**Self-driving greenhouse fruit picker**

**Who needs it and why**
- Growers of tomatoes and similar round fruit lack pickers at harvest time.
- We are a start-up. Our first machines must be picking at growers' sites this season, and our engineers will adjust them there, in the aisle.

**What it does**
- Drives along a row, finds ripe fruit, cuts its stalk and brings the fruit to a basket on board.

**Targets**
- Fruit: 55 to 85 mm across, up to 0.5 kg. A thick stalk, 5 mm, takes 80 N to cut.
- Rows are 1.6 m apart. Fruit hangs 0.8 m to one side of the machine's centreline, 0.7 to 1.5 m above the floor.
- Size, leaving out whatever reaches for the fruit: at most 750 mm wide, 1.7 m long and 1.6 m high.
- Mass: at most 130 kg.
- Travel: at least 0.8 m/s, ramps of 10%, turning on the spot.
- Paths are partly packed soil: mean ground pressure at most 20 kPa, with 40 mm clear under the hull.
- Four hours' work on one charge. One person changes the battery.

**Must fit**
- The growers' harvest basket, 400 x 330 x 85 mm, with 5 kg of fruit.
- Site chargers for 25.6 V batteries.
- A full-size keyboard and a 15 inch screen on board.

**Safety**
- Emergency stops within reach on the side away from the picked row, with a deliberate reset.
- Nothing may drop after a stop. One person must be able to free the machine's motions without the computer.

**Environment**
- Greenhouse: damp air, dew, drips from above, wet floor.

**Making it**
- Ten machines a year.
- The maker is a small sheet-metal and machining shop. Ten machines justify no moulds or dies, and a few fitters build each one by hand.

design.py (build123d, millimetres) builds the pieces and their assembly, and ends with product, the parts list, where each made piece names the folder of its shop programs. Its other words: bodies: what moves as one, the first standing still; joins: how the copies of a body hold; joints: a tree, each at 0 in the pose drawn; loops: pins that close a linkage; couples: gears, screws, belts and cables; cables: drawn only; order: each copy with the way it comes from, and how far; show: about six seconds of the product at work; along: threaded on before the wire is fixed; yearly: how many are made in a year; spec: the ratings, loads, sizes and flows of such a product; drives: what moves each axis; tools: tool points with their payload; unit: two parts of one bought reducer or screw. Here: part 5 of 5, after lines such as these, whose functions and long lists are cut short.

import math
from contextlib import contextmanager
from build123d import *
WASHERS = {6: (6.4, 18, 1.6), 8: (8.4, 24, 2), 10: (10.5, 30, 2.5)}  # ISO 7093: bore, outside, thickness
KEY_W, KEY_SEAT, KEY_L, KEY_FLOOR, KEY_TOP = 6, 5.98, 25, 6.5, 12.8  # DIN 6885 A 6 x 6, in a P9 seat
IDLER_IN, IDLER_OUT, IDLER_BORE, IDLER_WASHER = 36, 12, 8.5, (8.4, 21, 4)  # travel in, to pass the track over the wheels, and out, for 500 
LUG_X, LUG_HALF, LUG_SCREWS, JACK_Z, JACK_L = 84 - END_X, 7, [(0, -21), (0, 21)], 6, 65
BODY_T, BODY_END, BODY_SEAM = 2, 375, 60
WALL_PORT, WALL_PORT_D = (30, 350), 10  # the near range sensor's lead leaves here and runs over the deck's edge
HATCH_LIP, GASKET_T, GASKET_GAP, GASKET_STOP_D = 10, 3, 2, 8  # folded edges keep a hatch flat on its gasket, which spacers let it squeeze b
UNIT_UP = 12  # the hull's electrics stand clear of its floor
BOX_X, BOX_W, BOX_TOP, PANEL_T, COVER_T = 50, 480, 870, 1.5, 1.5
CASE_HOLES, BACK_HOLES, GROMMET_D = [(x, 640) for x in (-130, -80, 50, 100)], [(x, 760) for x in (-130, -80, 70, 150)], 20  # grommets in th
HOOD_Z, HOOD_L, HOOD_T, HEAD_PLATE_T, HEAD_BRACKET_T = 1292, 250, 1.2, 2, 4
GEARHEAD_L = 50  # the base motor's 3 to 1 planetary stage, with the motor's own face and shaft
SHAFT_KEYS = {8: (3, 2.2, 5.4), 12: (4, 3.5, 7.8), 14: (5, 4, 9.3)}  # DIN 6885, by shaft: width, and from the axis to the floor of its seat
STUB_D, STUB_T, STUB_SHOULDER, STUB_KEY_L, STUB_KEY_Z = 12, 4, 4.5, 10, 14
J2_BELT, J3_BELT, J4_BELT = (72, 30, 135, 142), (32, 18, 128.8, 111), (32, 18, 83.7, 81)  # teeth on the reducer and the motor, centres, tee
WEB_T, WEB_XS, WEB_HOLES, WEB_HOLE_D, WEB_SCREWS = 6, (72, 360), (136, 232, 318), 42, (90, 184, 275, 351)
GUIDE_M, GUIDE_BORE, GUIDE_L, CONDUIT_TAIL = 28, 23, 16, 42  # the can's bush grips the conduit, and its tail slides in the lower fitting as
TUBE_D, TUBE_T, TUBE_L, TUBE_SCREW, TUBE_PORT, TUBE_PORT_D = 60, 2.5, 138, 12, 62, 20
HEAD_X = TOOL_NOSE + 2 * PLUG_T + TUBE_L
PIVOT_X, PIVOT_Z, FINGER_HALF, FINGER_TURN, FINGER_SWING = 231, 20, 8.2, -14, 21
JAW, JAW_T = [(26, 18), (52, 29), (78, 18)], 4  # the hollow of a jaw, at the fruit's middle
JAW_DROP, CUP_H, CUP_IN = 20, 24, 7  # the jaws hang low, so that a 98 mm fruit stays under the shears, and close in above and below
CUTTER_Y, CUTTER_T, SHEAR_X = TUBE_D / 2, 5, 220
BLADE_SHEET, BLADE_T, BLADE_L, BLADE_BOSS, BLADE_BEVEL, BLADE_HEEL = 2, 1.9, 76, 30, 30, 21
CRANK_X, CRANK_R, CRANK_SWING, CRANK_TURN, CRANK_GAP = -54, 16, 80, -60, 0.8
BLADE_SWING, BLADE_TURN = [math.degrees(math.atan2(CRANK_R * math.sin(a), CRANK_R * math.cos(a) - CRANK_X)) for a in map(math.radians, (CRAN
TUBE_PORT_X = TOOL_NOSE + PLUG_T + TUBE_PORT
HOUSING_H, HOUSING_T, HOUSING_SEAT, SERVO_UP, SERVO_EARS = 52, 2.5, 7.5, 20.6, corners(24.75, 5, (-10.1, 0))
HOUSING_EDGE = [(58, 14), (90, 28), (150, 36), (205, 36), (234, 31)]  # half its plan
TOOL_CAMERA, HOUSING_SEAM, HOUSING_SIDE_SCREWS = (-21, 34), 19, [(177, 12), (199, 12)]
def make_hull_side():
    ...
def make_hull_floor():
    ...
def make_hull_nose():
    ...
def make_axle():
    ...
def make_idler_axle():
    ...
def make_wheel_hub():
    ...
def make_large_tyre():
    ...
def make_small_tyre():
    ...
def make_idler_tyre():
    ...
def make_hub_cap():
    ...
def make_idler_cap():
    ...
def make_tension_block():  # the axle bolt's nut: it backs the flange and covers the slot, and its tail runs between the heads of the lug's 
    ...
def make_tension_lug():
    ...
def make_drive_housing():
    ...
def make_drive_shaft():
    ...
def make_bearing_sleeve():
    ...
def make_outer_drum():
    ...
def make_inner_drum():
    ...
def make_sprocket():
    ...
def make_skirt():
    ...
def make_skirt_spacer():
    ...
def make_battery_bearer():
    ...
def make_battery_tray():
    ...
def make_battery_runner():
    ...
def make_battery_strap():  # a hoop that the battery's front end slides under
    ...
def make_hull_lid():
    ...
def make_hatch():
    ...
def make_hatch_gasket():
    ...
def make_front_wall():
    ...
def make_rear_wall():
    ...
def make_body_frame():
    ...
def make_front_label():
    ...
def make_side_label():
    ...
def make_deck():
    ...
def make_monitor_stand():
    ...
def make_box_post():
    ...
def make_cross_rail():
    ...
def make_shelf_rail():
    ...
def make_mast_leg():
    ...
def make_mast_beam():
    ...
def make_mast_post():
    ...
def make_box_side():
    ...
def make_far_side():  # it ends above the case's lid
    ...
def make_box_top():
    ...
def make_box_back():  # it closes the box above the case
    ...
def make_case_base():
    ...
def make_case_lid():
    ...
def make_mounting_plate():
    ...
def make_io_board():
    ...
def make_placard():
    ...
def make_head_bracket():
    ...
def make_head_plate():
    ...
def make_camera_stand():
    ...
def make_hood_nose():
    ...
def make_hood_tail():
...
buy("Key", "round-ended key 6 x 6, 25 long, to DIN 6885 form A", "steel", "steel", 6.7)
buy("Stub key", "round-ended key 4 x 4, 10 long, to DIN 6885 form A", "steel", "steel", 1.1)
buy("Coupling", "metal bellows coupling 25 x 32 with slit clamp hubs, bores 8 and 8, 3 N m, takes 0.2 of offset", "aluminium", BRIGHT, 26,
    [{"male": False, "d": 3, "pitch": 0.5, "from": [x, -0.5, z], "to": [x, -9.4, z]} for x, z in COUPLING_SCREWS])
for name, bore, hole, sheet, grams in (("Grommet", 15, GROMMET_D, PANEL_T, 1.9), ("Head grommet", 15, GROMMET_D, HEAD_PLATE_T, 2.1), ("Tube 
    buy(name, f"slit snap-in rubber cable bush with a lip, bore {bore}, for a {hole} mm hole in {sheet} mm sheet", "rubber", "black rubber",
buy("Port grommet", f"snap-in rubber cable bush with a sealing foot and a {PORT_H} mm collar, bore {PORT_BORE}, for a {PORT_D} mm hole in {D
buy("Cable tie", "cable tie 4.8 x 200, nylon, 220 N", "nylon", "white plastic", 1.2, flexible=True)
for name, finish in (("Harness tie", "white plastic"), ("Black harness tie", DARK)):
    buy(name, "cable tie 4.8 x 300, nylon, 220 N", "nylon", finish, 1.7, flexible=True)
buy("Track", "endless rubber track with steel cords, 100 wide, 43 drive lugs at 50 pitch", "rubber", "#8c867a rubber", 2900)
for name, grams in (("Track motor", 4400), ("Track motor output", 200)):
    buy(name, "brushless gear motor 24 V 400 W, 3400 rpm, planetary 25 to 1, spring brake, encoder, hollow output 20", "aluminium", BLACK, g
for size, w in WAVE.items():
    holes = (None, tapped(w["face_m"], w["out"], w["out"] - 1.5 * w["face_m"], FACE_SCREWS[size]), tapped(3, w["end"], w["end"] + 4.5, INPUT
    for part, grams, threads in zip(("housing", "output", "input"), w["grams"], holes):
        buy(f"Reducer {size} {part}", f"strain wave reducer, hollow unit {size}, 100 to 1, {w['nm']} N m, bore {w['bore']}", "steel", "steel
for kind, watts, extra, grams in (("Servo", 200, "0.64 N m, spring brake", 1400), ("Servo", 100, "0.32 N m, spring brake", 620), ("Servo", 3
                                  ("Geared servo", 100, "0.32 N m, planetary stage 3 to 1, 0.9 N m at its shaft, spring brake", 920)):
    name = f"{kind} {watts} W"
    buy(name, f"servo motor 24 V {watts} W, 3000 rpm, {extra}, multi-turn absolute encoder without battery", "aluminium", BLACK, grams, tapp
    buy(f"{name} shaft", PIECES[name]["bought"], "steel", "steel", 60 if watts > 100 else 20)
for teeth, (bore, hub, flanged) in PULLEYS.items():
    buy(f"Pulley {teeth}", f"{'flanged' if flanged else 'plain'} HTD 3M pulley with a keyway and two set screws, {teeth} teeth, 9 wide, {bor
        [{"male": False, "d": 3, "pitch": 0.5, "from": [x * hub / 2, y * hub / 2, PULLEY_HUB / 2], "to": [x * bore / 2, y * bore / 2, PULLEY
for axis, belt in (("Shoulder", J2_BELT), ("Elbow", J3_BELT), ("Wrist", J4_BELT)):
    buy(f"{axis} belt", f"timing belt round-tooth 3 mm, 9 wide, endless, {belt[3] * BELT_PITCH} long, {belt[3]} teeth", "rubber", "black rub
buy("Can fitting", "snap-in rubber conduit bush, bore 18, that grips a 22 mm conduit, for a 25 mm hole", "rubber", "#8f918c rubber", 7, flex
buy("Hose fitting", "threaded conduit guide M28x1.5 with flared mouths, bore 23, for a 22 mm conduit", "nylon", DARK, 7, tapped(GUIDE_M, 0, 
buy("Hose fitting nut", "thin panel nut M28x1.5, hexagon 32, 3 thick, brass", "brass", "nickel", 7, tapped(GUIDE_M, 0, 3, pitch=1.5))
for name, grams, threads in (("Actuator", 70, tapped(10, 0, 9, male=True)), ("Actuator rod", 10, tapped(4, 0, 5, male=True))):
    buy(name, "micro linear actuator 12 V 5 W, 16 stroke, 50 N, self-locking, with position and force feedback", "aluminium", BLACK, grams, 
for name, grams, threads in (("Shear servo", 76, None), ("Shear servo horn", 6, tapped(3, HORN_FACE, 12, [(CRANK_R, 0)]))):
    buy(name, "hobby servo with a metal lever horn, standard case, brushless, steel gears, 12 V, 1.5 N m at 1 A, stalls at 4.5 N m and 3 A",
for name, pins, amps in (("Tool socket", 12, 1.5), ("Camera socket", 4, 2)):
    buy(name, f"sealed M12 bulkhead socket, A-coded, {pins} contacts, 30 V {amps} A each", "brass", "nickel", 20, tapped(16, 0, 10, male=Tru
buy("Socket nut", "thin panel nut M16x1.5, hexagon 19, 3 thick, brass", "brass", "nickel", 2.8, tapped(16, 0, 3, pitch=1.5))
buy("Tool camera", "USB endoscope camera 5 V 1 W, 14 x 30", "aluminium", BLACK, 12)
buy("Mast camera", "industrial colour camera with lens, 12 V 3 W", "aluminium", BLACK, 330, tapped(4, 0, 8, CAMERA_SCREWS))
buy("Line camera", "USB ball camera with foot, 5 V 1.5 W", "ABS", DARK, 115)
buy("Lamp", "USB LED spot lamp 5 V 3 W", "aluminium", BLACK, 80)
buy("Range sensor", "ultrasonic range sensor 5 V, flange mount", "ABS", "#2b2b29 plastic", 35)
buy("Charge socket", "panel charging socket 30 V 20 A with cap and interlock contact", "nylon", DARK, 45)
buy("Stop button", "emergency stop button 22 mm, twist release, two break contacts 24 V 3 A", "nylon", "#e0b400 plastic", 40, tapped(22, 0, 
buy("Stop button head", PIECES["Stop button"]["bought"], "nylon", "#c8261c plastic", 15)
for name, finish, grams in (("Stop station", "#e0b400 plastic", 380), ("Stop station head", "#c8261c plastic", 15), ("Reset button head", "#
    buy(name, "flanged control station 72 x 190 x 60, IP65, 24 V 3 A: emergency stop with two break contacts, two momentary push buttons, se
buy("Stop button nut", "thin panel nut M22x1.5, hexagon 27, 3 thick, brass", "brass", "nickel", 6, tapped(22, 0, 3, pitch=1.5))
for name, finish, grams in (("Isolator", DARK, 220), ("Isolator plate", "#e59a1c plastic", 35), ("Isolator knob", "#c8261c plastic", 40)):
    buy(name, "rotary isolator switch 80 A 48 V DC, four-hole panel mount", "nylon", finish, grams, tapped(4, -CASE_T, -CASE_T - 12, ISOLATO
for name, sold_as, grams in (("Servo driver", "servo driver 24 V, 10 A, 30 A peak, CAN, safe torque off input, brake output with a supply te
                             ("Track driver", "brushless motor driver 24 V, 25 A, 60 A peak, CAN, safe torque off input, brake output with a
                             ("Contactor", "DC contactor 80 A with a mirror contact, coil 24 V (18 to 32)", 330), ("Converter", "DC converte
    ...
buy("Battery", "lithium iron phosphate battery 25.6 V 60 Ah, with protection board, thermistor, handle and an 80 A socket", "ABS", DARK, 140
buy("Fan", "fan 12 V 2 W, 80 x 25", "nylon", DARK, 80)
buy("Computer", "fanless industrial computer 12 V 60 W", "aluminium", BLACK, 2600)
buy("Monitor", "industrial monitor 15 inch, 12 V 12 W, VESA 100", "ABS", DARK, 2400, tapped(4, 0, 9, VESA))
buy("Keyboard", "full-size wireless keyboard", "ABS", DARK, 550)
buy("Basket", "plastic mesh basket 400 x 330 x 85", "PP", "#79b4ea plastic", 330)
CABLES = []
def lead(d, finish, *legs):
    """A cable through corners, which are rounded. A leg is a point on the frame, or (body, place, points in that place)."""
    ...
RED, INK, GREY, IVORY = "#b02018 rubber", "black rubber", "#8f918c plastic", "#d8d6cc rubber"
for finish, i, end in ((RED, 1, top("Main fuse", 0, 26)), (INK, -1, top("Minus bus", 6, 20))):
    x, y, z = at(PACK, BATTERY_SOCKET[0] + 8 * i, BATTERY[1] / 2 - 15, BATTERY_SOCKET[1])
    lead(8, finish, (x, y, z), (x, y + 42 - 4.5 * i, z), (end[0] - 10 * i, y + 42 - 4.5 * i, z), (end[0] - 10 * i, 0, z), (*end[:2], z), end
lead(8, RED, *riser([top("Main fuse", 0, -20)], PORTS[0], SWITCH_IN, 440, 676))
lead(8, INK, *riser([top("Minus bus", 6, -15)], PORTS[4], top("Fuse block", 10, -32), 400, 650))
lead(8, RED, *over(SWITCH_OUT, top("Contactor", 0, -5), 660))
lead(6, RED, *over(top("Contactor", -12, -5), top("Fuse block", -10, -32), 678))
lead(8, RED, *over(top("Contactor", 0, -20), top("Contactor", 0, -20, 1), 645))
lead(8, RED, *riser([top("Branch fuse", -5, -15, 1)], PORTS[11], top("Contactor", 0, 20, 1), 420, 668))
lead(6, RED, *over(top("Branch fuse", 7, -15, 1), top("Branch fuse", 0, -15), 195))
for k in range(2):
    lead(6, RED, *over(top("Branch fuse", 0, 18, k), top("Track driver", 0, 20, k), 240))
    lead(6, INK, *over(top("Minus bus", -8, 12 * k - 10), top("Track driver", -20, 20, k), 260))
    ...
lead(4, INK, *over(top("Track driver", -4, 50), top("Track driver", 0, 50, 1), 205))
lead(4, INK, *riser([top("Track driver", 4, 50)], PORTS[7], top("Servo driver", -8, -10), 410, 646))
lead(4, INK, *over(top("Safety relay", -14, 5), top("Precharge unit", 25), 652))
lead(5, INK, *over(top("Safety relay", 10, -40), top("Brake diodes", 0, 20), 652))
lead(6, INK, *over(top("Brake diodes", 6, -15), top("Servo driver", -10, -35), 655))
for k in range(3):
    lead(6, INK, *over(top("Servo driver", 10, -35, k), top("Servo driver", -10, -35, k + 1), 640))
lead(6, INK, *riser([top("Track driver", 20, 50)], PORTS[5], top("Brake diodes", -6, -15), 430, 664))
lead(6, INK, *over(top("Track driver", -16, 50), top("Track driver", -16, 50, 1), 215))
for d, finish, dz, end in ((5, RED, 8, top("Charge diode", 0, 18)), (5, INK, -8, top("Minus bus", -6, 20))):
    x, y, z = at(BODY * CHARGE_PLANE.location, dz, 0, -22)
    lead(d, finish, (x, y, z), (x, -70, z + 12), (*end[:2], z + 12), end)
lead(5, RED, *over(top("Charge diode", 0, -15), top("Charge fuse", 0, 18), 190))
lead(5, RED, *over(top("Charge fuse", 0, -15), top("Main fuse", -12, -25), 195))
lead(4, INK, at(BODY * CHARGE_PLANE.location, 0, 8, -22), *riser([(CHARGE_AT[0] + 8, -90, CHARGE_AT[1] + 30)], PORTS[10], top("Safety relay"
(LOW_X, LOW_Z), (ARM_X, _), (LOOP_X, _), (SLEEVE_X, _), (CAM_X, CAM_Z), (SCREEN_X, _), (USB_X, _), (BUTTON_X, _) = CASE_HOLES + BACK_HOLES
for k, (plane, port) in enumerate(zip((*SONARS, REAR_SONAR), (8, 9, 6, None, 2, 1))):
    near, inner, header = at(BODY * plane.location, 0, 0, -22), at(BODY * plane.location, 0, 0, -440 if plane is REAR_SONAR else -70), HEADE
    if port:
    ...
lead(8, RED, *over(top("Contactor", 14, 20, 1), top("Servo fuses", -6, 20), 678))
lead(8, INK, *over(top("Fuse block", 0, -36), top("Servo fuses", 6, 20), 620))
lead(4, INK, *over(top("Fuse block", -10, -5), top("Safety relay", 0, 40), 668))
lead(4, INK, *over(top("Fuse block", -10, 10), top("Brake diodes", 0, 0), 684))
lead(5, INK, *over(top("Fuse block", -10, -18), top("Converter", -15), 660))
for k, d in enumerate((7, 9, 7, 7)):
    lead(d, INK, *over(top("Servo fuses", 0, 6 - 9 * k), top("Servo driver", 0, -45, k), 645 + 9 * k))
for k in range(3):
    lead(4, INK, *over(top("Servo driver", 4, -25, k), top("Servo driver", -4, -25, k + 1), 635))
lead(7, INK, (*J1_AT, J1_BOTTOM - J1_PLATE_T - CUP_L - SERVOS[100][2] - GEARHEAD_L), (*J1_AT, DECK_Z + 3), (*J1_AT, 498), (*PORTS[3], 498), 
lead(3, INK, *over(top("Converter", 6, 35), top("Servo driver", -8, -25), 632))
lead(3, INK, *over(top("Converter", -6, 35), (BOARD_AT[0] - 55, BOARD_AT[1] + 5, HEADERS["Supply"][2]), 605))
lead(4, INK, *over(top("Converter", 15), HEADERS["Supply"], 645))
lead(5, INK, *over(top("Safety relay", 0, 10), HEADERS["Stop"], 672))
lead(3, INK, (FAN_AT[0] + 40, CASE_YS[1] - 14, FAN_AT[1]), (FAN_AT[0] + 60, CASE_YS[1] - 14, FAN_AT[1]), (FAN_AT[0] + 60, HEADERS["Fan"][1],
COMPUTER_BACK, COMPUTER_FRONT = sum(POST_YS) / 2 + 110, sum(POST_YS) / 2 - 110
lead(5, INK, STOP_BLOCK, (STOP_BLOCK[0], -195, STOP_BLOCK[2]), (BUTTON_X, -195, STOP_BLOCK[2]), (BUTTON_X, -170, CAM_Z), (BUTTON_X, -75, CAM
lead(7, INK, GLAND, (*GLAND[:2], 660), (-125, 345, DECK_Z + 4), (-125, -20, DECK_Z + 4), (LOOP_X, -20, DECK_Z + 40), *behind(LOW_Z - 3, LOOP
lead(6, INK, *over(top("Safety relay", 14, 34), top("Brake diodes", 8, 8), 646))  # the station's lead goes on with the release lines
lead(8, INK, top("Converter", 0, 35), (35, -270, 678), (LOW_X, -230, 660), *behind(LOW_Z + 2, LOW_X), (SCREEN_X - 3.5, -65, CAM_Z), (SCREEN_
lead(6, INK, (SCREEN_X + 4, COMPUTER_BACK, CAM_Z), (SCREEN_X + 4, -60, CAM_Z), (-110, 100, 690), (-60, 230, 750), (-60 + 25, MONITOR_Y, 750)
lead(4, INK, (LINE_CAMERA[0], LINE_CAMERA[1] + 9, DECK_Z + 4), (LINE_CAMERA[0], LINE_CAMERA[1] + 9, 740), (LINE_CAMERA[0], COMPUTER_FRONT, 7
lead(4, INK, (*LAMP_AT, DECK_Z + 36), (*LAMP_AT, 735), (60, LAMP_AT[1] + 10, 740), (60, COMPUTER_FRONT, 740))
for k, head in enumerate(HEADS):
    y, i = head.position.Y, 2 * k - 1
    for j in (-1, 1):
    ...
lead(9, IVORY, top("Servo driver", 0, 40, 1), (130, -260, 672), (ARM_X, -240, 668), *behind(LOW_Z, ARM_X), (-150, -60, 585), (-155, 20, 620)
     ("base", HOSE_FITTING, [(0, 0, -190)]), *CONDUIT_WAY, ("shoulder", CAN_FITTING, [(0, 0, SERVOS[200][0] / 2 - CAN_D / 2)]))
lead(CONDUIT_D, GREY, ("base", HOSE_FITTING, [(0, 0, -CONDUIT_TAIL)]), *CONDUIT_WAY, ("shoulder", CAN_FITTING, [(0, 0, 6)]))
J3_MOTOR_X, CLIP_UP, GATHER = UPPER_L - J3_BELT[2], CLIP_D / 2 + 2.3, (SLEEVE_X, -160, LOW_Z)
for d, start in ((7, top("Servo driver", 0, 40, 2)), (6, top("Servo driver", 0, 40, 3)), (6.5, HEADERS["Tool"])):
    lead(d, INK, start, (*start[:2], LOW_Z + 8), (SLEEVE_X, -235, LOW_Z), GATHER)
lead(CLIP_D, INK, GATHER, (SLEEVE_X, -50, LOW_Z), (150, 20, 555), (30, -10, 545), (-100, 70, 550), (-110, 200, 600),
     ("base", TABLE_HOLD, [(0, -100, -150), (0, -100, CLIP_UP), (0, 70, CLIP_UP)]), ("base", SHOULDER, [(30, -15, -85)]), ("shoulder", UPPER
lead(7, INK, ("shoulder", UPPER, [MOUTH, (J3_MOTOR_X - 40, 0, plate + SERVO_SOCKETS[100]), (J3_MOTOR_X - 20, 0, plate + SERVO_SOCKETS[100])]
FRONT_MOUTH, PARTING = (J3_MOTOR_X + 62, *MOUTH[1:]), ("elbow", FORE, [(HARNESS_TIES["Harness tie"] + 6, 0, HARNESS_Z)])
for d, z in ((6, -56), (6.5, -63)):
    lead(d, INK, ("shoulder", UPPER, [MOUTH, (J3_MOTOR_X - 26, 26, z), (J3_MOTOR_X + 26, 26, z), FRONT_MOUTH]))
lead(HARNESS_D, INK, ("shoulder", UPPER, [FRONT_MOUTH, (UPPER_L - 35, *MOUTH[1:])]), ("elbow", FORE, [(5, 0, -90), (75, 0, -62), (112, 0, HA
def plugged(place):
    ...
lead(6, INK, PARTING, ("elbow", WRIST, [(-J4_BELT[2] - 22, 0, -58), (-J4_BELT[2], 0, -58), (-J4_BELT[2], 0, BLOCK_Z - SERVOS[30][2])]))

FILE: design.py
lead(6.5, INK, PARTING, ("elbow", WRIST, [(-100, 18, -46), (-40, 20, -48)]), ("wrist", TOOL, [(45, 35, -52)]), plugged(SOCKET_SEATS[0]))
# The tool camera has a USB lead of its own from the computer, which enters the upper arm by its lower web and joins the thinner sleeve
lead(4, INK, (USB_X, COMPUTER_BACK, CAM_Z), (USB_X, -60, CAM_Z), (150, -40, 590), (215, 40, 620), ("base", TURRET, [(110, -20, 720), (84, -10, 880), (88, -10, 980)]),
     ("shoulder", UPPER, [(150, -70, 8), (WEB_HOLES[1] - 12, -68, 8), (WEB_HOLES[1] + 14, -40, 8), (J3_MOTOR_X - 46, -24, -10), (J3_MOTOR_X - 40, -24, -58), (J3_MOTOR_X + 26, -26, -58), FRONT_MOUTH]))
lead(4, INK, PARTING, ("elbow", WRIST, [(-100, -18, -46), (-40, -12, -48)]), ("wrist", TOOL, [(45, 15, -52), (105, 30, -62)]), plugged(SOCKET_SEATS[1]))
# Inside the tool: from the sockets to the shear servo, the actuator and the camera
HOUSING = SADDLE * Pos(0, 0, CUTTER_T)
lead(3, INK, ("wrist", SOCKET_SEATS[0], [(2, 0, -9), (2, 0, -26)]), ("wrist", HOUSING, [(138, -18, 32), (160, -19, 40), (160, -10, 40)]))
lead(3, INK, ("wrist", SOCKET_SEATS[0], [(-2, 0, -9), (-2, 0, -24)]), ("wrist", TOOL, [(TUBE_PORT_X, 52, 0), (TUBE_PORT_X, 17, 0), (88, 17, 0), (88, 0, 0), (HEAD_X - 92, 0, 0)]))
lead(3, INK, ("wrist", SOCKET_SEATS[1], [(0, 0, -9), (0, 0, -18)]), ("wrist", HOUSING, [(138, -19, 20), (150, -19, 22), (188, *TOOL_CAMERA), (HOUSING_EDGE[-1][0] - 30, *TOOL_CAMERA)]))

if __name__ == "__main__":
    assembly = Compound(children=[
        *[place * piece for piece in [make_hull_floor()] for place in PLACES["Hull floor"]],  # Hull floor
        *[place * piece for piece in [make_hull_nose()] for place in PLACES["Hull nose"]],  # Hull nose
        *[place * piece for piece in [make_hull_side()] for place in PLACES["Hull side"]],  # Hull side
        *[place * piece for piece in [make_axle()] for place in PLACES["Axle"]],  # Axle
        *[place * piece for piece in [make_idler_axle()] for place in PLACES["Idler axle"]],  # Idler axle
        *[place * piece for piece in [make_tension_block()] for place in PLACES["Tension block"]],  # Tension block
        *[place * piece for piece in [make_tension_lug()] for place in PLACES["Tension lug"]],  # Tension lug
        *[place * piece for piece in [make_drive_housing()] for place in PLACES["Drive housing"]],  # Drive housing
        *[place * piece for piece in [make_bearing_sleeve()] for place in PLACES["Bearing sleeve"]],  # Bearing sleeve
        *[place * piece for piece in [make_drive_shaft()] for place in PLACES["Drive shaft"]],  # Drive shaft
        *[place * piece for piece in [make_outer_drum()] for place in PLACES["Outer drum"]],  # Outer drum
        *[place * piece for piece in [make_sprocket()] for place in PLACES["Sprocket"]],  # Sprocket
        *[place * piece for piece in [make_inner_drum()] for place in PLACES["Inner drum"]],  # Inner drum
        *[place * piece for piece in [make_wheel_hub()] for place in PLACES["Wheel hub"]],  # Wheel hub
        *[place * piece for piece in [make_large_tyre()] for place in PLACES["Large tyre"]],  # Large tyre
        *[place * piece for piece in [make_hub_cap()] for place in PLACES["Hub cap"]],  # Hub cap
        *[place * piece for piece in [make_small_tyre()] for place in PLACES["Small tyre"]],  # Small tyre
        *[place * piece for piece in [make_idler_tyre()] for place in PLACES["Idler tyre"]],  # Idler tyre
        *[place * piece for piece in [make_idler_cap()] for place in PLACES["Idler cap"]],  # Idler cap
        *[place * piece for piece in [make_skirt_spacer()] for place in PLACES["Skirt spacer"]],  # Skirt spacer
        *[place * piece for piece in [make_skirt()] for place in PLACES["Skirt"]],  # Skirt
        *[place * piece for piece in [make_battery_tray()] for place in PLACES["Battery tray"]],  # Battery tray
        *[place * piece for piece in [make_battery_bearer()] for place in PLACES["Battery bearer"]],  # Battery bearer
        *[place * piece for piece in [make_battery_runner()] for place in PLACES["Battery runner"]],  # Battery runner
        *[place * piece for piece in [make_battery_strap()] for place in PLACES["Battery strap"]],  # Battery strap
        *[place * piece for piece in [make_hull_lid()] for place in PLACES["Hull lid"]],  # Hull lid
        *[place * piece for piece in [make_front_wall()] for place in PLACES["Front wall"]],  # Front wall
        *[place * piece for piece in [make_rear_wall()] for place in PLACES["Rear wall"]],  # Rear wall
        *[place * piece for piece in [make_body_frame()] for place in PLACES["Body frame"]],  # Body frame
        *[place * piece for piece in [make_front_label()] for place in PLACES["Front label"]],  # Front label
        *[place * piece for piece in [make_side_label()] for place in PLACES["Side label"]],  # Side label
        *[place * piece for piece in [make_deck()] for place in PLACES["Deck"]],  # Deck
        *[place * piece for piece in [make_box_post()] for place in PLACES["Box post"]],  # Box post
        *[place * piece for piece in [make_column_foot()] for place in PLACES["Column foot"]],  # Column foot
        *[place * piece for piece in [make_column_tube()] for place in PLACES["Column tube"]],  # Column tube
        *[place * piece for piece in [make_column_ring()] for place in PLACES["Column ring"]],  # Column ring
        *[place * piece for piece in [make_base_motor_plate()] for place in PLACES["Base motor plate"]],  # Base motor plate
        *[place * piece for piece in [make_base_housing()] for place in PLACES["Base housing"]],  # Base housing
        *[place * piece for piece in [make_motor_hub()] for place in PLACES["Motor hub"]],  # Motor hub
        *[place * piece for piece in [make_turntable()] for place in PLACES["Turntable"]],  # Turntable
        *[place * piece for piece in [make_shoulder_bracket()] for place in PLACES["Shoulder bracket"]],  # Shoulder bracket
        *[place * piece for piece in [make_shoulder_hub()] for place in PLACES["Shoulder hub"]],  # Shoulder hub
        *[place * piece for piece in [make_shoulder_stub()] for place in PLACES["Shoulder stub"]],  # Shoulder stub
        *[place * piece for piece in [make_near_plate()] for place in PLACES["Near plate"]],  # Near plate
        *[place * piece for piece in [make_arm_web()] for place in PLACES["Arm web"]],  # Arm web
        *[place * piece for piece in [make_motor_mount()] for place in PLACES["Motor mount"]],  # Motor mount
        *[place * piece for piece in [make_motor_can()] for place in PLACES["Motor can"]],  # Motor can
        *[place * piece for piece in [make_elbow_flange()] for place in PLACES["Elbow flange"]],  # Elbow flange
        *[place * piece for piece in [make_elbow_stub()] for place in PLACES["Elbow stub"]],  # Elbow stub
        *[place * piece for piece in [make_elbow_motor_plate()] for place in PLACES["Elbow motor plate"]],  # Elbow motor plate
        *[place * piece for piece in [make_elbow_cheek()] for place in PLACES["Elbow cheek"]],  # Elbow cheek
        *[place * piece for piece in [make_cheek_plug()] for place in PLACES["Cheek plug"]],  # Cheek plug
        *[place * piece for piece in [make_shoulder_cover()] for place in PLACES["Shoulder cover"]],  # Shoulder cover
        *[place * piece for piece in [make_conduit_bracket()] for place in PLACES["Conduit bracket"]],  # Conduit bracket
        *[place * piece for piece in [make_elbow_hub()] for place in PLACES["Elbow hub"]],  # Elbow hub
        *[place * piece for piece in [make_tube_plug()] for place in PLACES["Tube plug"]],  # Tube plug
        *[place * piece for piece in [make_arm_tube()] for place in PLACES["Arm tube"]],  # Arm tube
        *[place * piece for piece in [make_wrist_block()] for place in PLACES["Wrist block"]],  # Wrist block
        *[place * piece for piece in [make_wrist_arm()] for place in PLACES["Wrist arm"]],  # Wrist arm
        *[place * piece for piece in [make_wrist_stub()] for place in PLACES["Wrist stub"]],  # Wrist stub
        *[place * piece for piece in [make_wrist_cheek()] for place in PLACES["Wrist cheek"]],  # Wrist cheek
        *[place * piece for piece in [make_far_plate()] for place in PLACES["Far plate"]],  # Far plate
        *[place * piece for piece in [make_elbow_trunnion()] for place in PLACES["Elbow trunnion"]],  # Elbow trunnion
        *[place * piece for piece in [make_motor_cover()] for place in PLACES["Motor cover"]],  # Motor cover
        *[place * piece for piece in [make_tool_hub()] for place in PLACES["Tool hub"]],  # Tool hub
        *[place * piece for piece in [make_tool_tube()] for place in PLACES["Tool tube"]],  # Tool tube
        *[place * piece for piece in [make_gripper_head()] for place in PLACES["Gripper head"]],  # Gripper head
        *[place * piece for piece in [make_clevis()] for place in PLACES["Clevis"]],  # Clevis
        *[place * piece for piece in [make_finger()] for place in PLACES["Finger"]],  # Finger
        *[place * piece for piece in [make_far_finger()] for place in PLACES["Far finger"]],  # Far finger
        *[place * piece for piece in [make_finger_pad()] for place in PLACES["Finger pad"]],  # Finger pad
        *[place * piece for piece in [make_cutter_plate()] for place in PLACES["Cutter plate"]],  # Cutter plate
        *[place * piece for piece in [make_fixed_blade()] for place in PLACES["Fixed blade"]],  # Fixed blade
        *[place * piece for piece in [make_moving_blade()] for place in PLACES["Moving blade"]],  # Moving blade
        *[place * piece for piece in [make_tool_housing()] for place in PLACES["Tool housing"]],  # Tool housing
        *[place * piece for piece in [make_wrist_guard()] for place in PLACES["Wrist guard"]],  # Wrist guard
        *[place * piece for piece in [make_case_base()] for place in PLACES["Case base"]],  # Case base
        *[place * piece for piece in [make_mounting_plate()] for place in PLACES["Mounting plate"]],  # Mounting plate
        *[place * piece for piece in [make_io_board()] for place in PLACES["IO board"]],  # IO board
        *[place * piece for piece in [make_case_lid()] for place in PLACES["Case lid"]],  # Case lid
        *[place * piece for piece in [make_cross_rail()] for place in PLACES["Cross rail"]],  # Cross rail
        *[place * piece for piece in [make_shelf_rail()] for place in PLACES["Shelf rail"]],  # Shelf rail
        *[place * piece for piece in [make_box_top()] for place in PLACES["Box top"]],  # Box top
        *[place * piece for piece in [make_box_side()] for place in PLACES["Box side"]],  # Box side
        *[place * piece for piece in [make_far_side()] for place in PLACES["Far side"]],  # Far side
        *[place * piece for piece in [make_box_back()] for place in PLACES["Box back"]],  # Box back
        *[place * piece for piece in [make_monitor_stand()] for place in PLACES["Monitor stand"]],  # Monitor stand
        *[place * piece for piece in [make_mast_leg()] for place in PLACES["Mast leg"]],  # Mast leg
        *[place * piece for piece in [make_mast_beam()] for place in PLACES["Mast beam"]],  # Mast beam
        *[place * piece for piece in [make_mast_post()] for place in PLACES["Mast post"]],  # Mast post
        *[place * piece for piece in [make_head_bracket()] for place in PLACES["Head bracket"]],  # Head bracket
        *[place * piece for piece in [make_head_plate()] for place in PLACES["Head plate"]],  # Head plate
        *[place * piece for piece in [make_camera_stand()] for place in PLACES["Camera stand"]],  # Camera stand
        *[place * piece for piece in [make_hood_nose()] for place in PLACES["Hood nose"]],  # Hood nose
        *[place * piece for piece in [make_hood_tail()] for place in PLACES["Hood tail"]],  # Hood tail
        *[place * piece for piece in [make_hood_face()] for place in PLACES["Hood face"]],  # Hood face
        *[place * piece for piece in [make_hood_end()] for place in PLACES["Hood end"]],  # Hood end
        *[place * piece for piece in [make_placard()] for place in PLACES["Placard"]],  # Placard
        *[place * piece for piece in [make_hatch()] for place in PLACES["Hatch"]],  # Hatch
        *[place * piece for piece in [make_hatch_gasket()] for place in PLACES["Hatch gasket"]],  # Hatch gasket
        *[place * piece for piece in [make_clinch_nut(4)] for place in PLACES["Clinch nut M4"]],  # Clinch nut M4
        *[place * piece for piece in [make_clinch_nut(5)] for place in PLACES["Clinch nut M5"]],  # Clinch nut M5
        *[place * piece for piece in [make_screw("Cap", 6, JACK_L)] for place in PLACES["Jack screw"]],  # Jack screw
        *[place * piece for piece in [make_sleeve(*IDLER_WASHER)] for place in PLACES["Idler washer"]],  # Idler washer
        *[place * piece for piece in [make_sleeve(4.2, 8, UNIT_UP)] for place in PLACES["Unit spacer"]],  # Unit spacer
        *[place * piece for piece in [make_track_motor()] for place in PLACES["Track motor"]],  # Track motor
        *[place * piece for piece in [make_track_motor_output()] for place in PLACES["Track motor output"]],  # Track motor output
        *[place * piece for piece in [make_bearing_ring("6004", False)] for place in PLACES["Bearing 6004 inner ring"]],  # Bearing 6004 inner ring
        *[place * piece for piece in [make_bearing_ring("6004", True)] for place in PLACES["Bearing 6004 outer ring"]],  # Bearing 6004 outer ring
        *[place * piece for piece in [make_key(KEY_W, KEY_L, KEY_FLOOR)] for place in PLACES["Key"]],  # Key
        *[place * piece for piece in [make_key(SHAFT_KEYS[STUB_D][0], STUB_KEY_L, SHAFT_KEYS[STUB_D][1])] for place in PLACES["Stub key"]],  # Stub key
        *[place * piece for piece in [make_sleeve(*WASHERS[8])] for place in PLACES["Washer M8"]],  # Washer M8
        *[place * piece for piece in [make_sleeve(*WASHERS[10])] for place in PLACES["Washer M10"]],  # Washer M10
        *[place * piece for piece in [make_bearing_ring("6202", False)] for place in PLACES["Bearing 6202 inner ring"]],  # Bearing 6202 inner ring
        *[place * piece for piece in [make_bearing_ring("6202", True)] for place in PLACES["Bearing 6202 outer ring"]],  # Bearing 6202 outer ring
        *[place * piece for piece in [make_sleeve(*WASHERS[6])] for place in PLACES["Washer M6"]],  # Washer M6
        *[place * piece for piece in [make_track()] for place in PLACES["Track"]],  # Track
        *[place * piece for piece in [make_unit("Track driver")] for place in PLACES["Track driver"]],  # Track driver
        *[place * piece for piece in [make_unit("Main fuse")] for place in PLACES["Main fuse"]],  # Main fuse
        *[place * piece for piece in [make_unit("Branch fuse")] for place in PLACES["Branch fuse"]],  # Branch fuse
        *[place * piece for piece in [make_unit("Charge fuse")] for place in PLACES["Charge fuse"]],  # Charge fuse
        *[place * piece for piece in [make_unit("Charge diode")] for place in PLACES["Charge diode"]],  # Charge diode
        *[place * piece for piece in [make_unit("Minus bus")] for place in PLACES["Minus bus"]],  # Minus bus
        *[place * piece for piece in [make_unit("Servo fuses")] for place in PLACES["Servo fuses"]],  # Servo fuses
        *[place * piece for piece in [make_battery()] for place in PLACES["Battery"]],  # Battery
        *[place * piece for piece in [make_clinch_nut(3)] for place in PLACES["Clinch nut M3"]],  # Clinch nut M3
        *[place * piece for piece in [make_panel_unit(38)] for place in PLACES["Range sensor"]],  # Range sensor
        *[place * piece for piece in [make_panel_unit(26)] for place in PLACES["Charge socket"]],  # Charge socket
        *[place * piece for piece in [make_stop_body()] for place in PLACES["Stop button"]],  # Stop button
        *[place * piece for piece in [make_stop_head()] for place in PLACES["Stop button head"]],  # Stop button head
        *[place * piece for piece in [make_nut(22, 27, 3)] for place in PLACES["Stop button nut"]],  # Stop button nut
        *[place * piece for piece in [make_reset_head()] for place in PLACES["Reset button head"]],  # Reset button head
        *[place * piece for piece in [make_selector()] for place in PLACES["Brake selector"]],  # Brake selector
        *[place * piece for piece in [make_reset_head()] for place in PLACES["Release button head"]],  # Release button head
        *[place * piece for piece in [make_stop_station()] for place in PLACES["Stop station"]],  # Stop station
        *[place * piece for piece in [make_stop_head()] for place in PLACES["Stop station head"]],  # Stop station head
        *[place * piece for piece in [make_line_camera()] for place in PLACES["Line camera"]],  # Line camera
        *[place * piece for piece in [make_lamp()] for place in PLACES["Lamp"]],  # Lamp
        *[place * piece for piece in [make_servo_case(100)] for place in PLACES["Servo 100 W"]],  # Servo 100 W
        *[place * piece for piece in [make_servo_shaft(100)] for place in PLACES["Servo 100 W shaft"]],  # Servo 100 W shaft
        *[place * piece for piece in [make_servo_case(100, GEARHEAD_L)] for place in PLACES["Geared servo 100 W"]],  # Geared servo 100 W
        *[place * piece for piece in [make_servo_shaft(100, False)] for place in PLACES["Geared servo 100 W shaft"]],  # Geared servo 100 W shaft
        *[place * piece for piece in [make_coupling()] for place in PLACES["Coupling"]],  # Coupling
        *[place * piece for piece in [make_wave_housing(25)] for place in PLACES["Reducer 25 housing"]],  # Reducer 25 housing
        *[place * piece for piece in [make_wave_output(25)] for place in PLACES["Reducer 25 output"]],  # Reducer 25 output
        *[place * piece for piece in [make_wave_input(25)] for place in PLACES["Reducer 25 input"]],  # Reducer 25 input
        *[place * piece for piece in [make_sleeve(0, 5, 20)] for place in PLACES["Dowel 5x20"]],  # Dowel 5x20
        *[place * piece for piece in [make_pulley(72)] for place in PLACES["Pulley 72"]],  # Pulley 72
        *[place * piece for piece in [make_servo_case(200)] for place in PLACES["Servo 200 W"]],  # Servo 200 W
        *[place * piece for piece in [make_servo_shaft(200)] for place in PLACES["Servo 200 W shaft"]],  # Servo 200 W shaft
        *[place * piece for piece in [make_pulley(30)] for place in PLACES["Pulley 30"]],  # Pulley 30
        *[place * piece for piece in [make_sleeve(4.2, GASKET_STOP_D, GASKET_GAP)] for place in PLACES["Spacer M4"]],  # Spacer M4
        *[place * piece for piece in [make_can_fitting()] for place in PLACES["Can fitting"]],  # Can fitting
        *[place * piece for piece in [make_belt(J2_BELT)] for place in PLACES["Shoulder belt"]],  # Shoulder belt
        *[place * piece for piece in [make_wave_housing(17)] for place in PLACES["Reducer 17 housing"]],  # Reducer 17 housing
        *[place * piece for piece in [make_wave_output(17)] for place in PLACES["Reducer 17 output"]],  # Reducer 17 output
        *[place * piece for piece in [make_wave_input(17)] for place in PLACES["Reducer 17 input"]],  # Reducer 17 input
        *[place * piece for piece in [make_pulley(32)] for place in PLACES["Pulley 32"]],  # Pulley 32
        *[place * piece for piece in [make_pulley(18)] for place in PLACES["Pulley 18"]],  # Pulley 18
        *[place * piece for piece in [make_belt(J3_BELT)] for place in PLACES["Elbow belt"]],  # Elbow belt
        *[place * piece for piece in [make_thin_ring(False)] for place in PLACES["Bearing 6814 inner ring"]],  # Bearing 6814 inner ring
        *[place * piece for piece in [make_thin_ring(True)] for place in PLACES["Bearing 6814 outer ring"]],  # Bearing 6814 outer ring
        *[place * piece for piece in [make_hose_fitting()] for place in PLACES["Hose fitting"]],  # Hose fitting
        *[place * piece for piece in [make_nut(GUIDE_M, 32, 3)] for place in PLACES["Hose fitting nut"]],  # Hose fitting nut
        *[place * piece for piece in [make_p_clip()] for place in PLACES["P-clip"]],  # P-clip
        *[place * piece for piece in [make_grommet(TUBE_PORT_D, 15, TUBE_T + 2)] for place in PLACES["Tube grommet"]],  # Tube grommet
        *[place * piece for piece in [make_sleeve(0, 4, 10)] for place in PLACES["Dowel 4x10"]],  # Dowel 4x10
        *[place * piece for piece in [make_sleeve(0, 3, 6)] for place in PLACES["Dowel 3x6"]],  # Dowel 3x6
        *[place * piece for piece in [make_servo_case(30)] for place in PLACES["Servo 30 W"]],  # Servo 30 W
        *[place * piece for piece in [make_servo_shaft(30)] for place in PLACES["Servo 30 W shaft"]],  # Servo 30 W shaft
        *[place * piece for piece in [make_wave_housing(14)] for place in PLACES["Reducer 14 housing"]],  # Reducer 14 housing
        *[place * piece for piece in [make_wave_output(14)] for place in PLACES["Reducer 14 output"]],  # Reducer 14 output
        *[place * piece for piece in [make_wave_input(14)] for place in PLACES["Reducer 14 input"]],  # Reducer 14 input
        *[place * piece for piece in [make_belt(J4_BELT)] for place in PLACES["Wrist belt"]],  # Wrist belt
        *[place * piece for piece in [make_actuator_case()] for place in PLACES["Actuator"]],  # Actuator
        *[place * piece for piece in [make_actuator_rod()] for place in PLACES["Actuator rod"]],  # Actuator rod
        *[place * piece for piece in [make_sleeve(0, 4, 40)] for place in PLACES["Dowel 4x40"]],  # Dowel 4x40
        *[place * piece for piece in [make_clevis_pin()] for place in PLACES["Clevis pin"]],  # Clevis pin
        *[place * piece for piece in [make_sleeve(5.3, 10, 1)] for place in PLACES["Plain washer"]],  # Plain washer
        *[place * piece for piece in [make_disc_spring()] for place in PLACES["Disc spring"]],  # Disc spring
        *[place * piece for piece in [make_pivot_screw()] for place in PLACES["Pivot screw"]],  # Pivot screw
        *[place * piece for piece in [make_nut(4, 7, 2)] for place in PLACES["Pivot nut"]],  # Pivot nut
        *[place * piece for piece in [make_tool_camera()] for place in PLACES["Tool camera"]],  # Tool camera
        *[place * piece for piece in [make_tool_socket()] for place in PLACES["Tool socket"]],  # Tool socket
        *[place * piece for piece in [make_tool_socket()] for place in PLACES["Camera socket"]],  # Camera socket
        *[place * piece for piece in [make_nut(16, 19, 3)] for place in PLACES["Socket nut"]],  # Socket nut
        *[place * piece for piece in [make_shear_servo()] for place in PLACES["Shear servo"]],  # Shear servo
        *[place * piece for piece in [make_shear_horn()] for place in PLACES["Shear servo horn"]],  # Shear servo horn
        *[place * piece for piece in [make_tapping_screw()] for place in PLACES["Tapping screw"]],  # Tapping screw
        *[place * piece for piece in [make_port_grommet()] for place in PLACES["Port grommet"]],  # Port grommet
        *[place * piece for piece in [make_sleeve(5.3, 10, 10)] for place in PLACES["Spacer M5"]],  # Spacer M5
        *[place * piece for piece in [make_unit("Servo driver")] for place in PLACES["Servo driver"]],  # Servo driver
        *[place * piece for piece in [make_unit("Contactor")] for place in PLACES["Contactor"]],  # Contactor
        *[place * piece for piece in [make_unit("Safety relay")] for place in PLACES["Safety relay"]],  # Safety relay
        *[place * piece for piece in [make_unit("Brake chopper")] for place in PLACES["Brake chopper"]],  # Brake chopper
        *[place * piece for piece in [make_unit("Brake diodes")] for place in PLACES["Brake diodes"]],  # Brake diodes
        *[place * piece for piece in [make_unit("Precharge unit")] for place in PLACES["Precharge unit"]],  # Precharge unit
        *[place * piece for piece in [make_unit("Converter")] for place in PLACES["Converter"]],  # Converter
        *[place * piece for piece in [make_unit("Fuse block")] for place in PLACES["Fuse block"]],  # Fuse block
        *[place * piece for piece in [make_sleeve(3.2, 6, 6)] for place in PLACES["Spacer M3"]],  # Spacer M3
        *[place * piece for piece in [make_isolator_body()] for place in PLACES["Isolator"]],  # Isolator
        *[place * piece for piece in [make_isolator_plate()] for place in PLACES["Isolator plate"]],  # Isolator plate

        *[place * piece for piece in [make_isolator_knob()] for place in PLACES["Isolator knob"]],  # Isolator knob
        *[place * piece for piece in [make_fan()] for place in PLACES["Fan"]],  # Fan
        *[place * piece for piece in [make_lock_nut()] for place in PLACES["Lock nut"]],  # Lock nut
        *[place * piece for piece in [make_grommet(GROMMET_D, 15, PANEL_T)] for place in PLACES["Grommet"]],  # Grommet
        *[place * piece for piece in [make_grommet(WALL_PORT_D, 4, BODY_T)] for place in PLACES["Wall grommet"]],  # Wall grommet
        *[place * piece for piece in [make_hammer_nut(5, 10, 5.8, 3.1, 1, 1.3)] for place in PLACES["Hammer nut 20"]],  # Hammer nut 20
        *[place * piece for piece in [make_computer()] for place in PLACES["Computer"]],  # Computer
        *[place * piece for piece in [make_keyboard()] for place in PLACES["Keyboard"]],  # Keyboard
        *[place * piece for piece in [make_basket()] for place in PLACES["Basket"]],  # Basket
        *[place * piece for piece in [make_monitor()] for place in PLACES["Monitor"]],  # Monitor
        *[place * piece for piece in [make_hammer_nut(6, 16, 7.8, 4.2, 1.8, 1.6)] for place in PLACES["Hammer nut 30"]],  # Hammer nut 30
        *[place * piece for piece in [make_corner_bracket()] for place in PLACES["Corner bracket"]],  # Corner bracket
        *[place * piece for piece in [make_grommet(GROMMET_D, 15, HEAD_PLATE_T)] for place in PLACES["Head grommet"]],  # Head grommet
        *[place * piece for piece in [make_mast_camera()] for place in PLACES["Mast camera"]],  # Mast camera
        *[place * piece for piece in [make_cable_tie()] for place in PLACES["Cable tie"]],  # Cable tie
        *[place * piece for piece in [make_harness_tie()] for place in PLACES["Harness tie"]],  # Harness tie
        *[place * piece for piece in [make_harness_tie()] for place in PLACES["Black harness tie"]],  # Black harness tie
        *[place * piece for piece in [make_screw("Button", 3, 6)] for place in PLACES["Button screw M3x6"]],  # Button screw M3x6
        *[place * piece for piece in [make_screw("Button", 3, 8)] for place in PLACES["Button screw M3x8"]],  # Button screw M3x8
        *[place * piece for piece in [make_screw("Button", 3, 12)] for place in PLACES["Button screw M3x12"]],  # Button screw M3x12
        *[place * piece for piece in [make_screw("Button", 4, 6)] for place in PLACES["Button screw M4x6"]],  # Button screw M4x6
        *[place * piece for piece in [make_screw("Button", 4, 8)] for place in PLACES["Button screw M4x8"]],  # Button screw M4x8
        *[place * piece for piece in [make_screw("Button", 4, 10)] for place in PLACES["Button screw M4x10"]],  # Button screw M4x10
        *[place * piece for piece in [make_screw("Button", 4, 12)] for place in PLACES["Button screw M4x12"]],  # Button screw M4x12
        *[place * piece for piece in [make_screw("Button", 4, 16)] for place in PLACES["Button screw M4x16"]],  # Button screw M4x16
        *[place * piece for piece in [make_screw("Button", 4, 35)] for place in PLACES["Button screw M4x35"]],  # Button screw M4x35
        *[place * piece for piece in [make_screw("Button", 5, 6)] for place in PLACES["Button screw M5x6"]],  # Button screw M5x6
        *[place * piece for piece in [make_screw("Button", 5, 8)] for place in PLACES["Button screw M5x8"]],  # Button screw M5x8
        *[place * piece for piece in [make_screw("Button", 5, 12)] for place in PLACES["Button screw M5x12"]],  # Button screw M5x12
        *[place * piece for piece in [make_screw("Button", 5, 25)] for place in PLACES["Button screw M5x25"]],  # Button screw M5x25
        *[place * piece for piece in [make_screw("Button", 6, 10)] for place in PLACES["Button screw M6x10"]],  # Button screw M6x10
        *[place * piece for piece in [make_screw("Button", 6, 12)] for place in PLACES["Button screw M6x12"]],  # Button screw M6x12
        *[place * piece for piece in [make_screw("Button", 6, 8)] for place in PLACES["Button screw M6x8"]],  # Button screw M6x8
        *[place * piece for piece in [make_screw("Button", 8, 20)] for place in PLACES["Button screw M8x20"]],  # Button screw M8x20
        *[place * piece for piece in [make_screw("Button", 8, 40)] for place in PLACES["Button screw M8x40"]],  # Button screw M8x40
        *[place * piece for piece in [make_screw("Cap", 3, 5)] for place in PLACES["Cap screw M3x5"]],  # Cap screw M3x5
        *[place * piece for piece in [make_screw("Cap", 3, 10)] for place in PLACES["Cap screw M3x10"]],  # Cap screw M3x10
        *[place * piece for piece in [make_screw("Cap", 3, 12)] for place in PLACES["Cap screw M3x12"]],  # Cap screw M3x12
        *[place * piece for piece in [make_screw("Cap", 3, 16)] for place in PLACES["Cap screw M3x16"]],  # Cap screw M3x16
        *[place * piece for piece in [make_screw("Cap", 4, 8)] for place in PLACES["Cap screw M4x8"]],  # Cap screw M4x8
        *[place * piece for piece in [make_screw("Cap", 4, 10)] for place in PLACES["Cap screw M4x10"]],  # Cap screw M4x10
        *[place * piece for piece in [make_screw("Cap", 4, 12)] for place in PLACES["Cap screw M4x12"]],  # Cap screw M4x12
        *[place * piece for piece in [make_screw("Cap", 4, 16)] for place in PLACES["Cap screw M4x16"]],  # Cap screw M4x16
        *[place * piece for piece in [make_screw("Cap", 4, 20)] for place in PLACES["Cap screw M4x20"]],  # Cap screw M4x20
        *[place * piece for piece in [make_screw("Cap", 4, 40)] for place in PLACES["Cap screw M4x40"]],  # Cap screw M4x40
        *[place * piece for piece in [make_screw("Cap", 4, 45)] for place in PLACES["Cap screw M4x45"]],  # Cap screw M4x45
        *[place * piece for piece in [make_screw("Cap", 5, 10)] for place in PLACES["Cap screw M5x10"]],  # Cap screw M5x10
        *[place * piece for piece in [make_screw("Cap", 5, 12)] for place in PLACES["Cap screw M5x12"]],  # Cap screw M5x12
        *[place * piece for piece in [make_screw("Cap", 5, 16)] for place in PLACES["Cap screw M5x16"]],  # Cap screw M5x16
        *[place * piece for piece in [make_screw("Cap", 5, 20)] for place in PLACES["Cap screw M5x20"]],  # Cap screw M5x20
        *[place * piece for piece in [make_screw("Cap", 5, 45)] for place in PLACES["Cap screw M5x45"]],  # Cap screw M5x45
        *[place * piece for piece in [make_screw("Cap", 6, 12)] for place in PLACES["Cap screw M6x12"]],  # Cap screw M6x12
        *[place * piece for piece in [make_screw("Cap", 6, 16)] for place in PLACES["Cap screw M6x16"]],  # Cap screw M6x16
        *[place * piece for piece in [make_screw("Cap", 6, 20)] for place in PLACES["Cap screw M6x20"]],  # Cap screw M6x20
        *[place * piece for piece in [make_screw("Cap", 6, 25)] for place in PLACES["Cap screw M6x25"]],  # Cap screw M6x25
        *[place * piece for piece in [make_screw("Cap", 6, 30)] for place in PLACES["Cap screw M6x30"]],  # Cap screw M6x30
        *[place * piece for piece in [make_screw("Cap", 8, 110)] for place in PLACES["Cap screw M8x110"]],  # Cap screw M8x110
        *[place * piece for piece in [make_screw("Cap", 10, 25)] for place in PLACES["Cap screw M10x25"]],  # Cap screw M10x25
        *[place * piece for piece in [make_screw("Set", 3, 4)] for place in PLACES["Set screw M3x4"]],  # Set screw M3x4
        *[place * piece for piece in [make_screw("Sunk", 3, 8)] for place in PLACES["Sunk screw M3x8"]],  # Sunk screw M3x8
        *[place * piece for piece in [make_screw("Sunk", 3, 12)] for place in PLACES["Sunk screw M3x12"]],  # Sunk screw M3x12
        *[place * piece for piece in [make_screw("Sunk", 4, 12)] for place in PLACES["Sunk screw M4x12"]],  # Sunk screw M4x12
        *[place * piece for piece in [make_screw("Sunk", 4, 16)] for place in PLACES["Sunk screw M4x16"]],  # Sunk screw M4x16
        *[place * piece for piece in [make_screw("Sunk", 5, 12)] for place in PLACES["Sunk screw M5x12"]],  # Sunk screw M5x12
        *[place * piece for piece in [make_screw("Sunk", 5, 16)] for place in PLACES["Sunk screw M5x16"]],  # Sunk screw M5x16
    ])

product = {
    "name": "Tracked greenhouse fruit picker",
    "yearly": 10,
    "pieces": PIECES,
    "bodies": BODIES,
    "joins": JOINS,
    "joints": JOINTS,
    "couples": COUPLES + [{"follows": f"{axis} input", "drive": axis, "ratio": ratio, "between": [unit[2], unit[1]], "unit": True}
                          for axis, unit, ratio in (("base", base_unit, -100), ("shoulder", shoulder_unit, 100), ("elbow", elbow_unit, -100), ("wrist", wrist_unit, -100))],
    "loops": [{"between": [name, "grip"], "type": "slot", "at": at(PIN), "axis": toward(pivot), "along": toward(pivot * Rot(0, 0, FINGER_TURN), (0, 1, 0))} for name, pivot in FINGERS.items()]
             + [{"between": ["blade", "shears"], "type": "slot", "at": at(HORN, CRANK_R, 0, SERVO_UP - 1.5 * BLADE_T), "axis": toward(SHEARS), "along": toward(SHEARS * Rot(0, 0, BLADE_TURN), (1, 0, 0))}],
    # The sealed reducers take 0.49 (size 25), 0.24 (17) and 0.07 N m (14) to turn. Their inputs get 0.9 (base), 1.54 (shoulder), 0.57 (elbow) and 0.17 N m (wrist),
    # which at 100 to 1 and 80% leaves 33, 84, 26 and 8 N m at the joints
    "drives": TRACK_DRIVES + [{"joint": "base", "by": base_motor, "rated": 20, "peak": 60, "speed": 60, "brake": True},
                              {"joint": "shoulder", "by": shoulder_motor, "rated": 66, "peak": 150, "speed": 45, "brake": True},
                              {"joint": "elbow", "by": elbow_motor, "rated": 20, "peak": 54, "speed": 60, "brake": True},
                              {"joint": "wrist", "by": wrist_motor, "rated": 6, "peak": 18, "speed": 90},
                              {"joint": "grip", "by": actuator, "rated": 50, "peak": 50, "speed": 16},
                              {"joint": "shears", "by": shear_servo, "rated": 1.5, "peak": 4.5, "speed": 300}],
    "tools": [{"on": "Gripper head-1", "at": at(TOOL, PIVOT_X + JAW[1][0], -JAW_DROP), "payload_kg": 0.5}],

    # Rail 25.6 V, 80 A: battery, main fuse, isolator, and from there the contactors and the fuse block. The 20 A charge socket joins it at the main fuse, through a diode, which leaves its pins dead, and a 20 A fuse.
    #   Two contactors in series feed the drive bus: a 30 A fuse for each track driver (25 A), and the servo fuses: 10 A base, 15 A shoulder, 10 A elbow, 5 A wrist,
    #   each with a two-core lead of its own, 1.5 mm2 (shoulder 2.5). Minus returns by the bus in the hull and the negative buses of the two fuse blocks.
    #   The first contactor closes on the precharge unit's 10 ohm (2.6 A; 10 mF are full in 0.5 s), and the second 0.6 s later, across it.
    #   The brake chopper lies on the drive bus, and burns what the motors feed back above 30.5 V: 59 J from full speed.
    #   Each driver has one hybrid cable to its motor, with phases, encoder and brake: 1.5 mm2 for the shoulder (8 A holding, 16 A peak), 0.75 for base and elbow, 0.34 for the wrist.
    #   The encoders count turns without power; each is set to zero once, with a pin in the joint's mastering holes.
    # Stop loop: the stop on the mast's station, the one on the box's back and the charge socket's interlock are in series on the safety relay. Only the station's reset closes it again,
    #   and only while the mirror contacts of both contactors say that they have opened. Its five contacts cut the first contactor, the precharge unit with the second,
    #   the torque-off inputs of all six drivers, the brake rail and the tool rail.
    # Brake rail 25.6 V, 3 A: fuse block, safety relay, the brake supply of five drivers, and from each driver's output through a diode to its coil. The drive bus has no way to a coil,
    #   so a stop closes all five spring brakes at once (the wrist has none, and stays by its reducer's drag).
    # Brake release 25.6 V, 3 A: a fuse of its own ahead of the contactors, the station's release button while it is held, its selector (base, shoulder, elbow, both tracks), and a second diode to that coil.
    #   It needs no driver, relay or computer. The controller stops work at 23 V, which leaves the pack enough for it; behind a blown main fuse it is fed from the charge socket.
    # Rail 12 V, 12 A: converter, to computer, monitor, mast cameras and the IO board, which switches the fan.
    # Tool rail 12 V, 3.5 A: from the board through the safety relay and back, on a two-way VH plug that fits no other header. It alone feeds the shear servo and the gripper's bridge, and the controller reads it.
    #   The tool's lead has twelve cores of 0.25 mm2: two feed the servo and three are its return (0.45 V lost at stall), and the gripper's readings have a return of their own.
    #   The bridge gives 0.42 A at most, the actuator's rated 50 N; the controller reads position and force, and stops closing at the force that is set.
    # Rail 5 V, 1 A: regulator on the IO board, for the six range sensors and the actuator's feedback.
    # USB 5 V: computer, by a lead each, to line camera, lamp, tool camera and the board's controller. CAN links the computer and all six drivers.
    "cables": CABLES,
    "order": BENCHES[0],
    "show": [{"move": {"near sprocket": -540, "far sprocket": 540, "shoulder": 18, "elbow": -45, "wrist": 27, "grip": 12, "shears": -CRANK_SWING - CRANK_TURN}, "seconds": 1.3},
             {"move": {"shoulder": 0, "elbow": 0, "wrist": 0}, "seconds": 1.2},
             {"move": {"grip": 4}, "seconds": 0.6},
             {"move": {"shears": CRANK_SWING - CRANK_TURN}, "seconds": 0.6},
             {"move": {"base": -74, "shoulder": -8, "elbow": -32, "wrist": -20}, "seconds": 1.8},
             {"move": {"grip": 12, "shears": 0}, "seconds": 0.6},
             {"move": {"base": 0, "shoulder": 0, "elbow": 0, "wrist": 0, "grip": 0}, "seconds": 1.8}],
    "spec": {"grams": 100000, "volts": 25.6,
             "work": [{"drive": "shears", "by": "motor", "out": "blade", "travel": 30, "newtons": 80 * (PIVOT_X + JAW[1][0] - SHEAR_X), "rated": 1500}]},  # 80 N cut a thick stalk
}
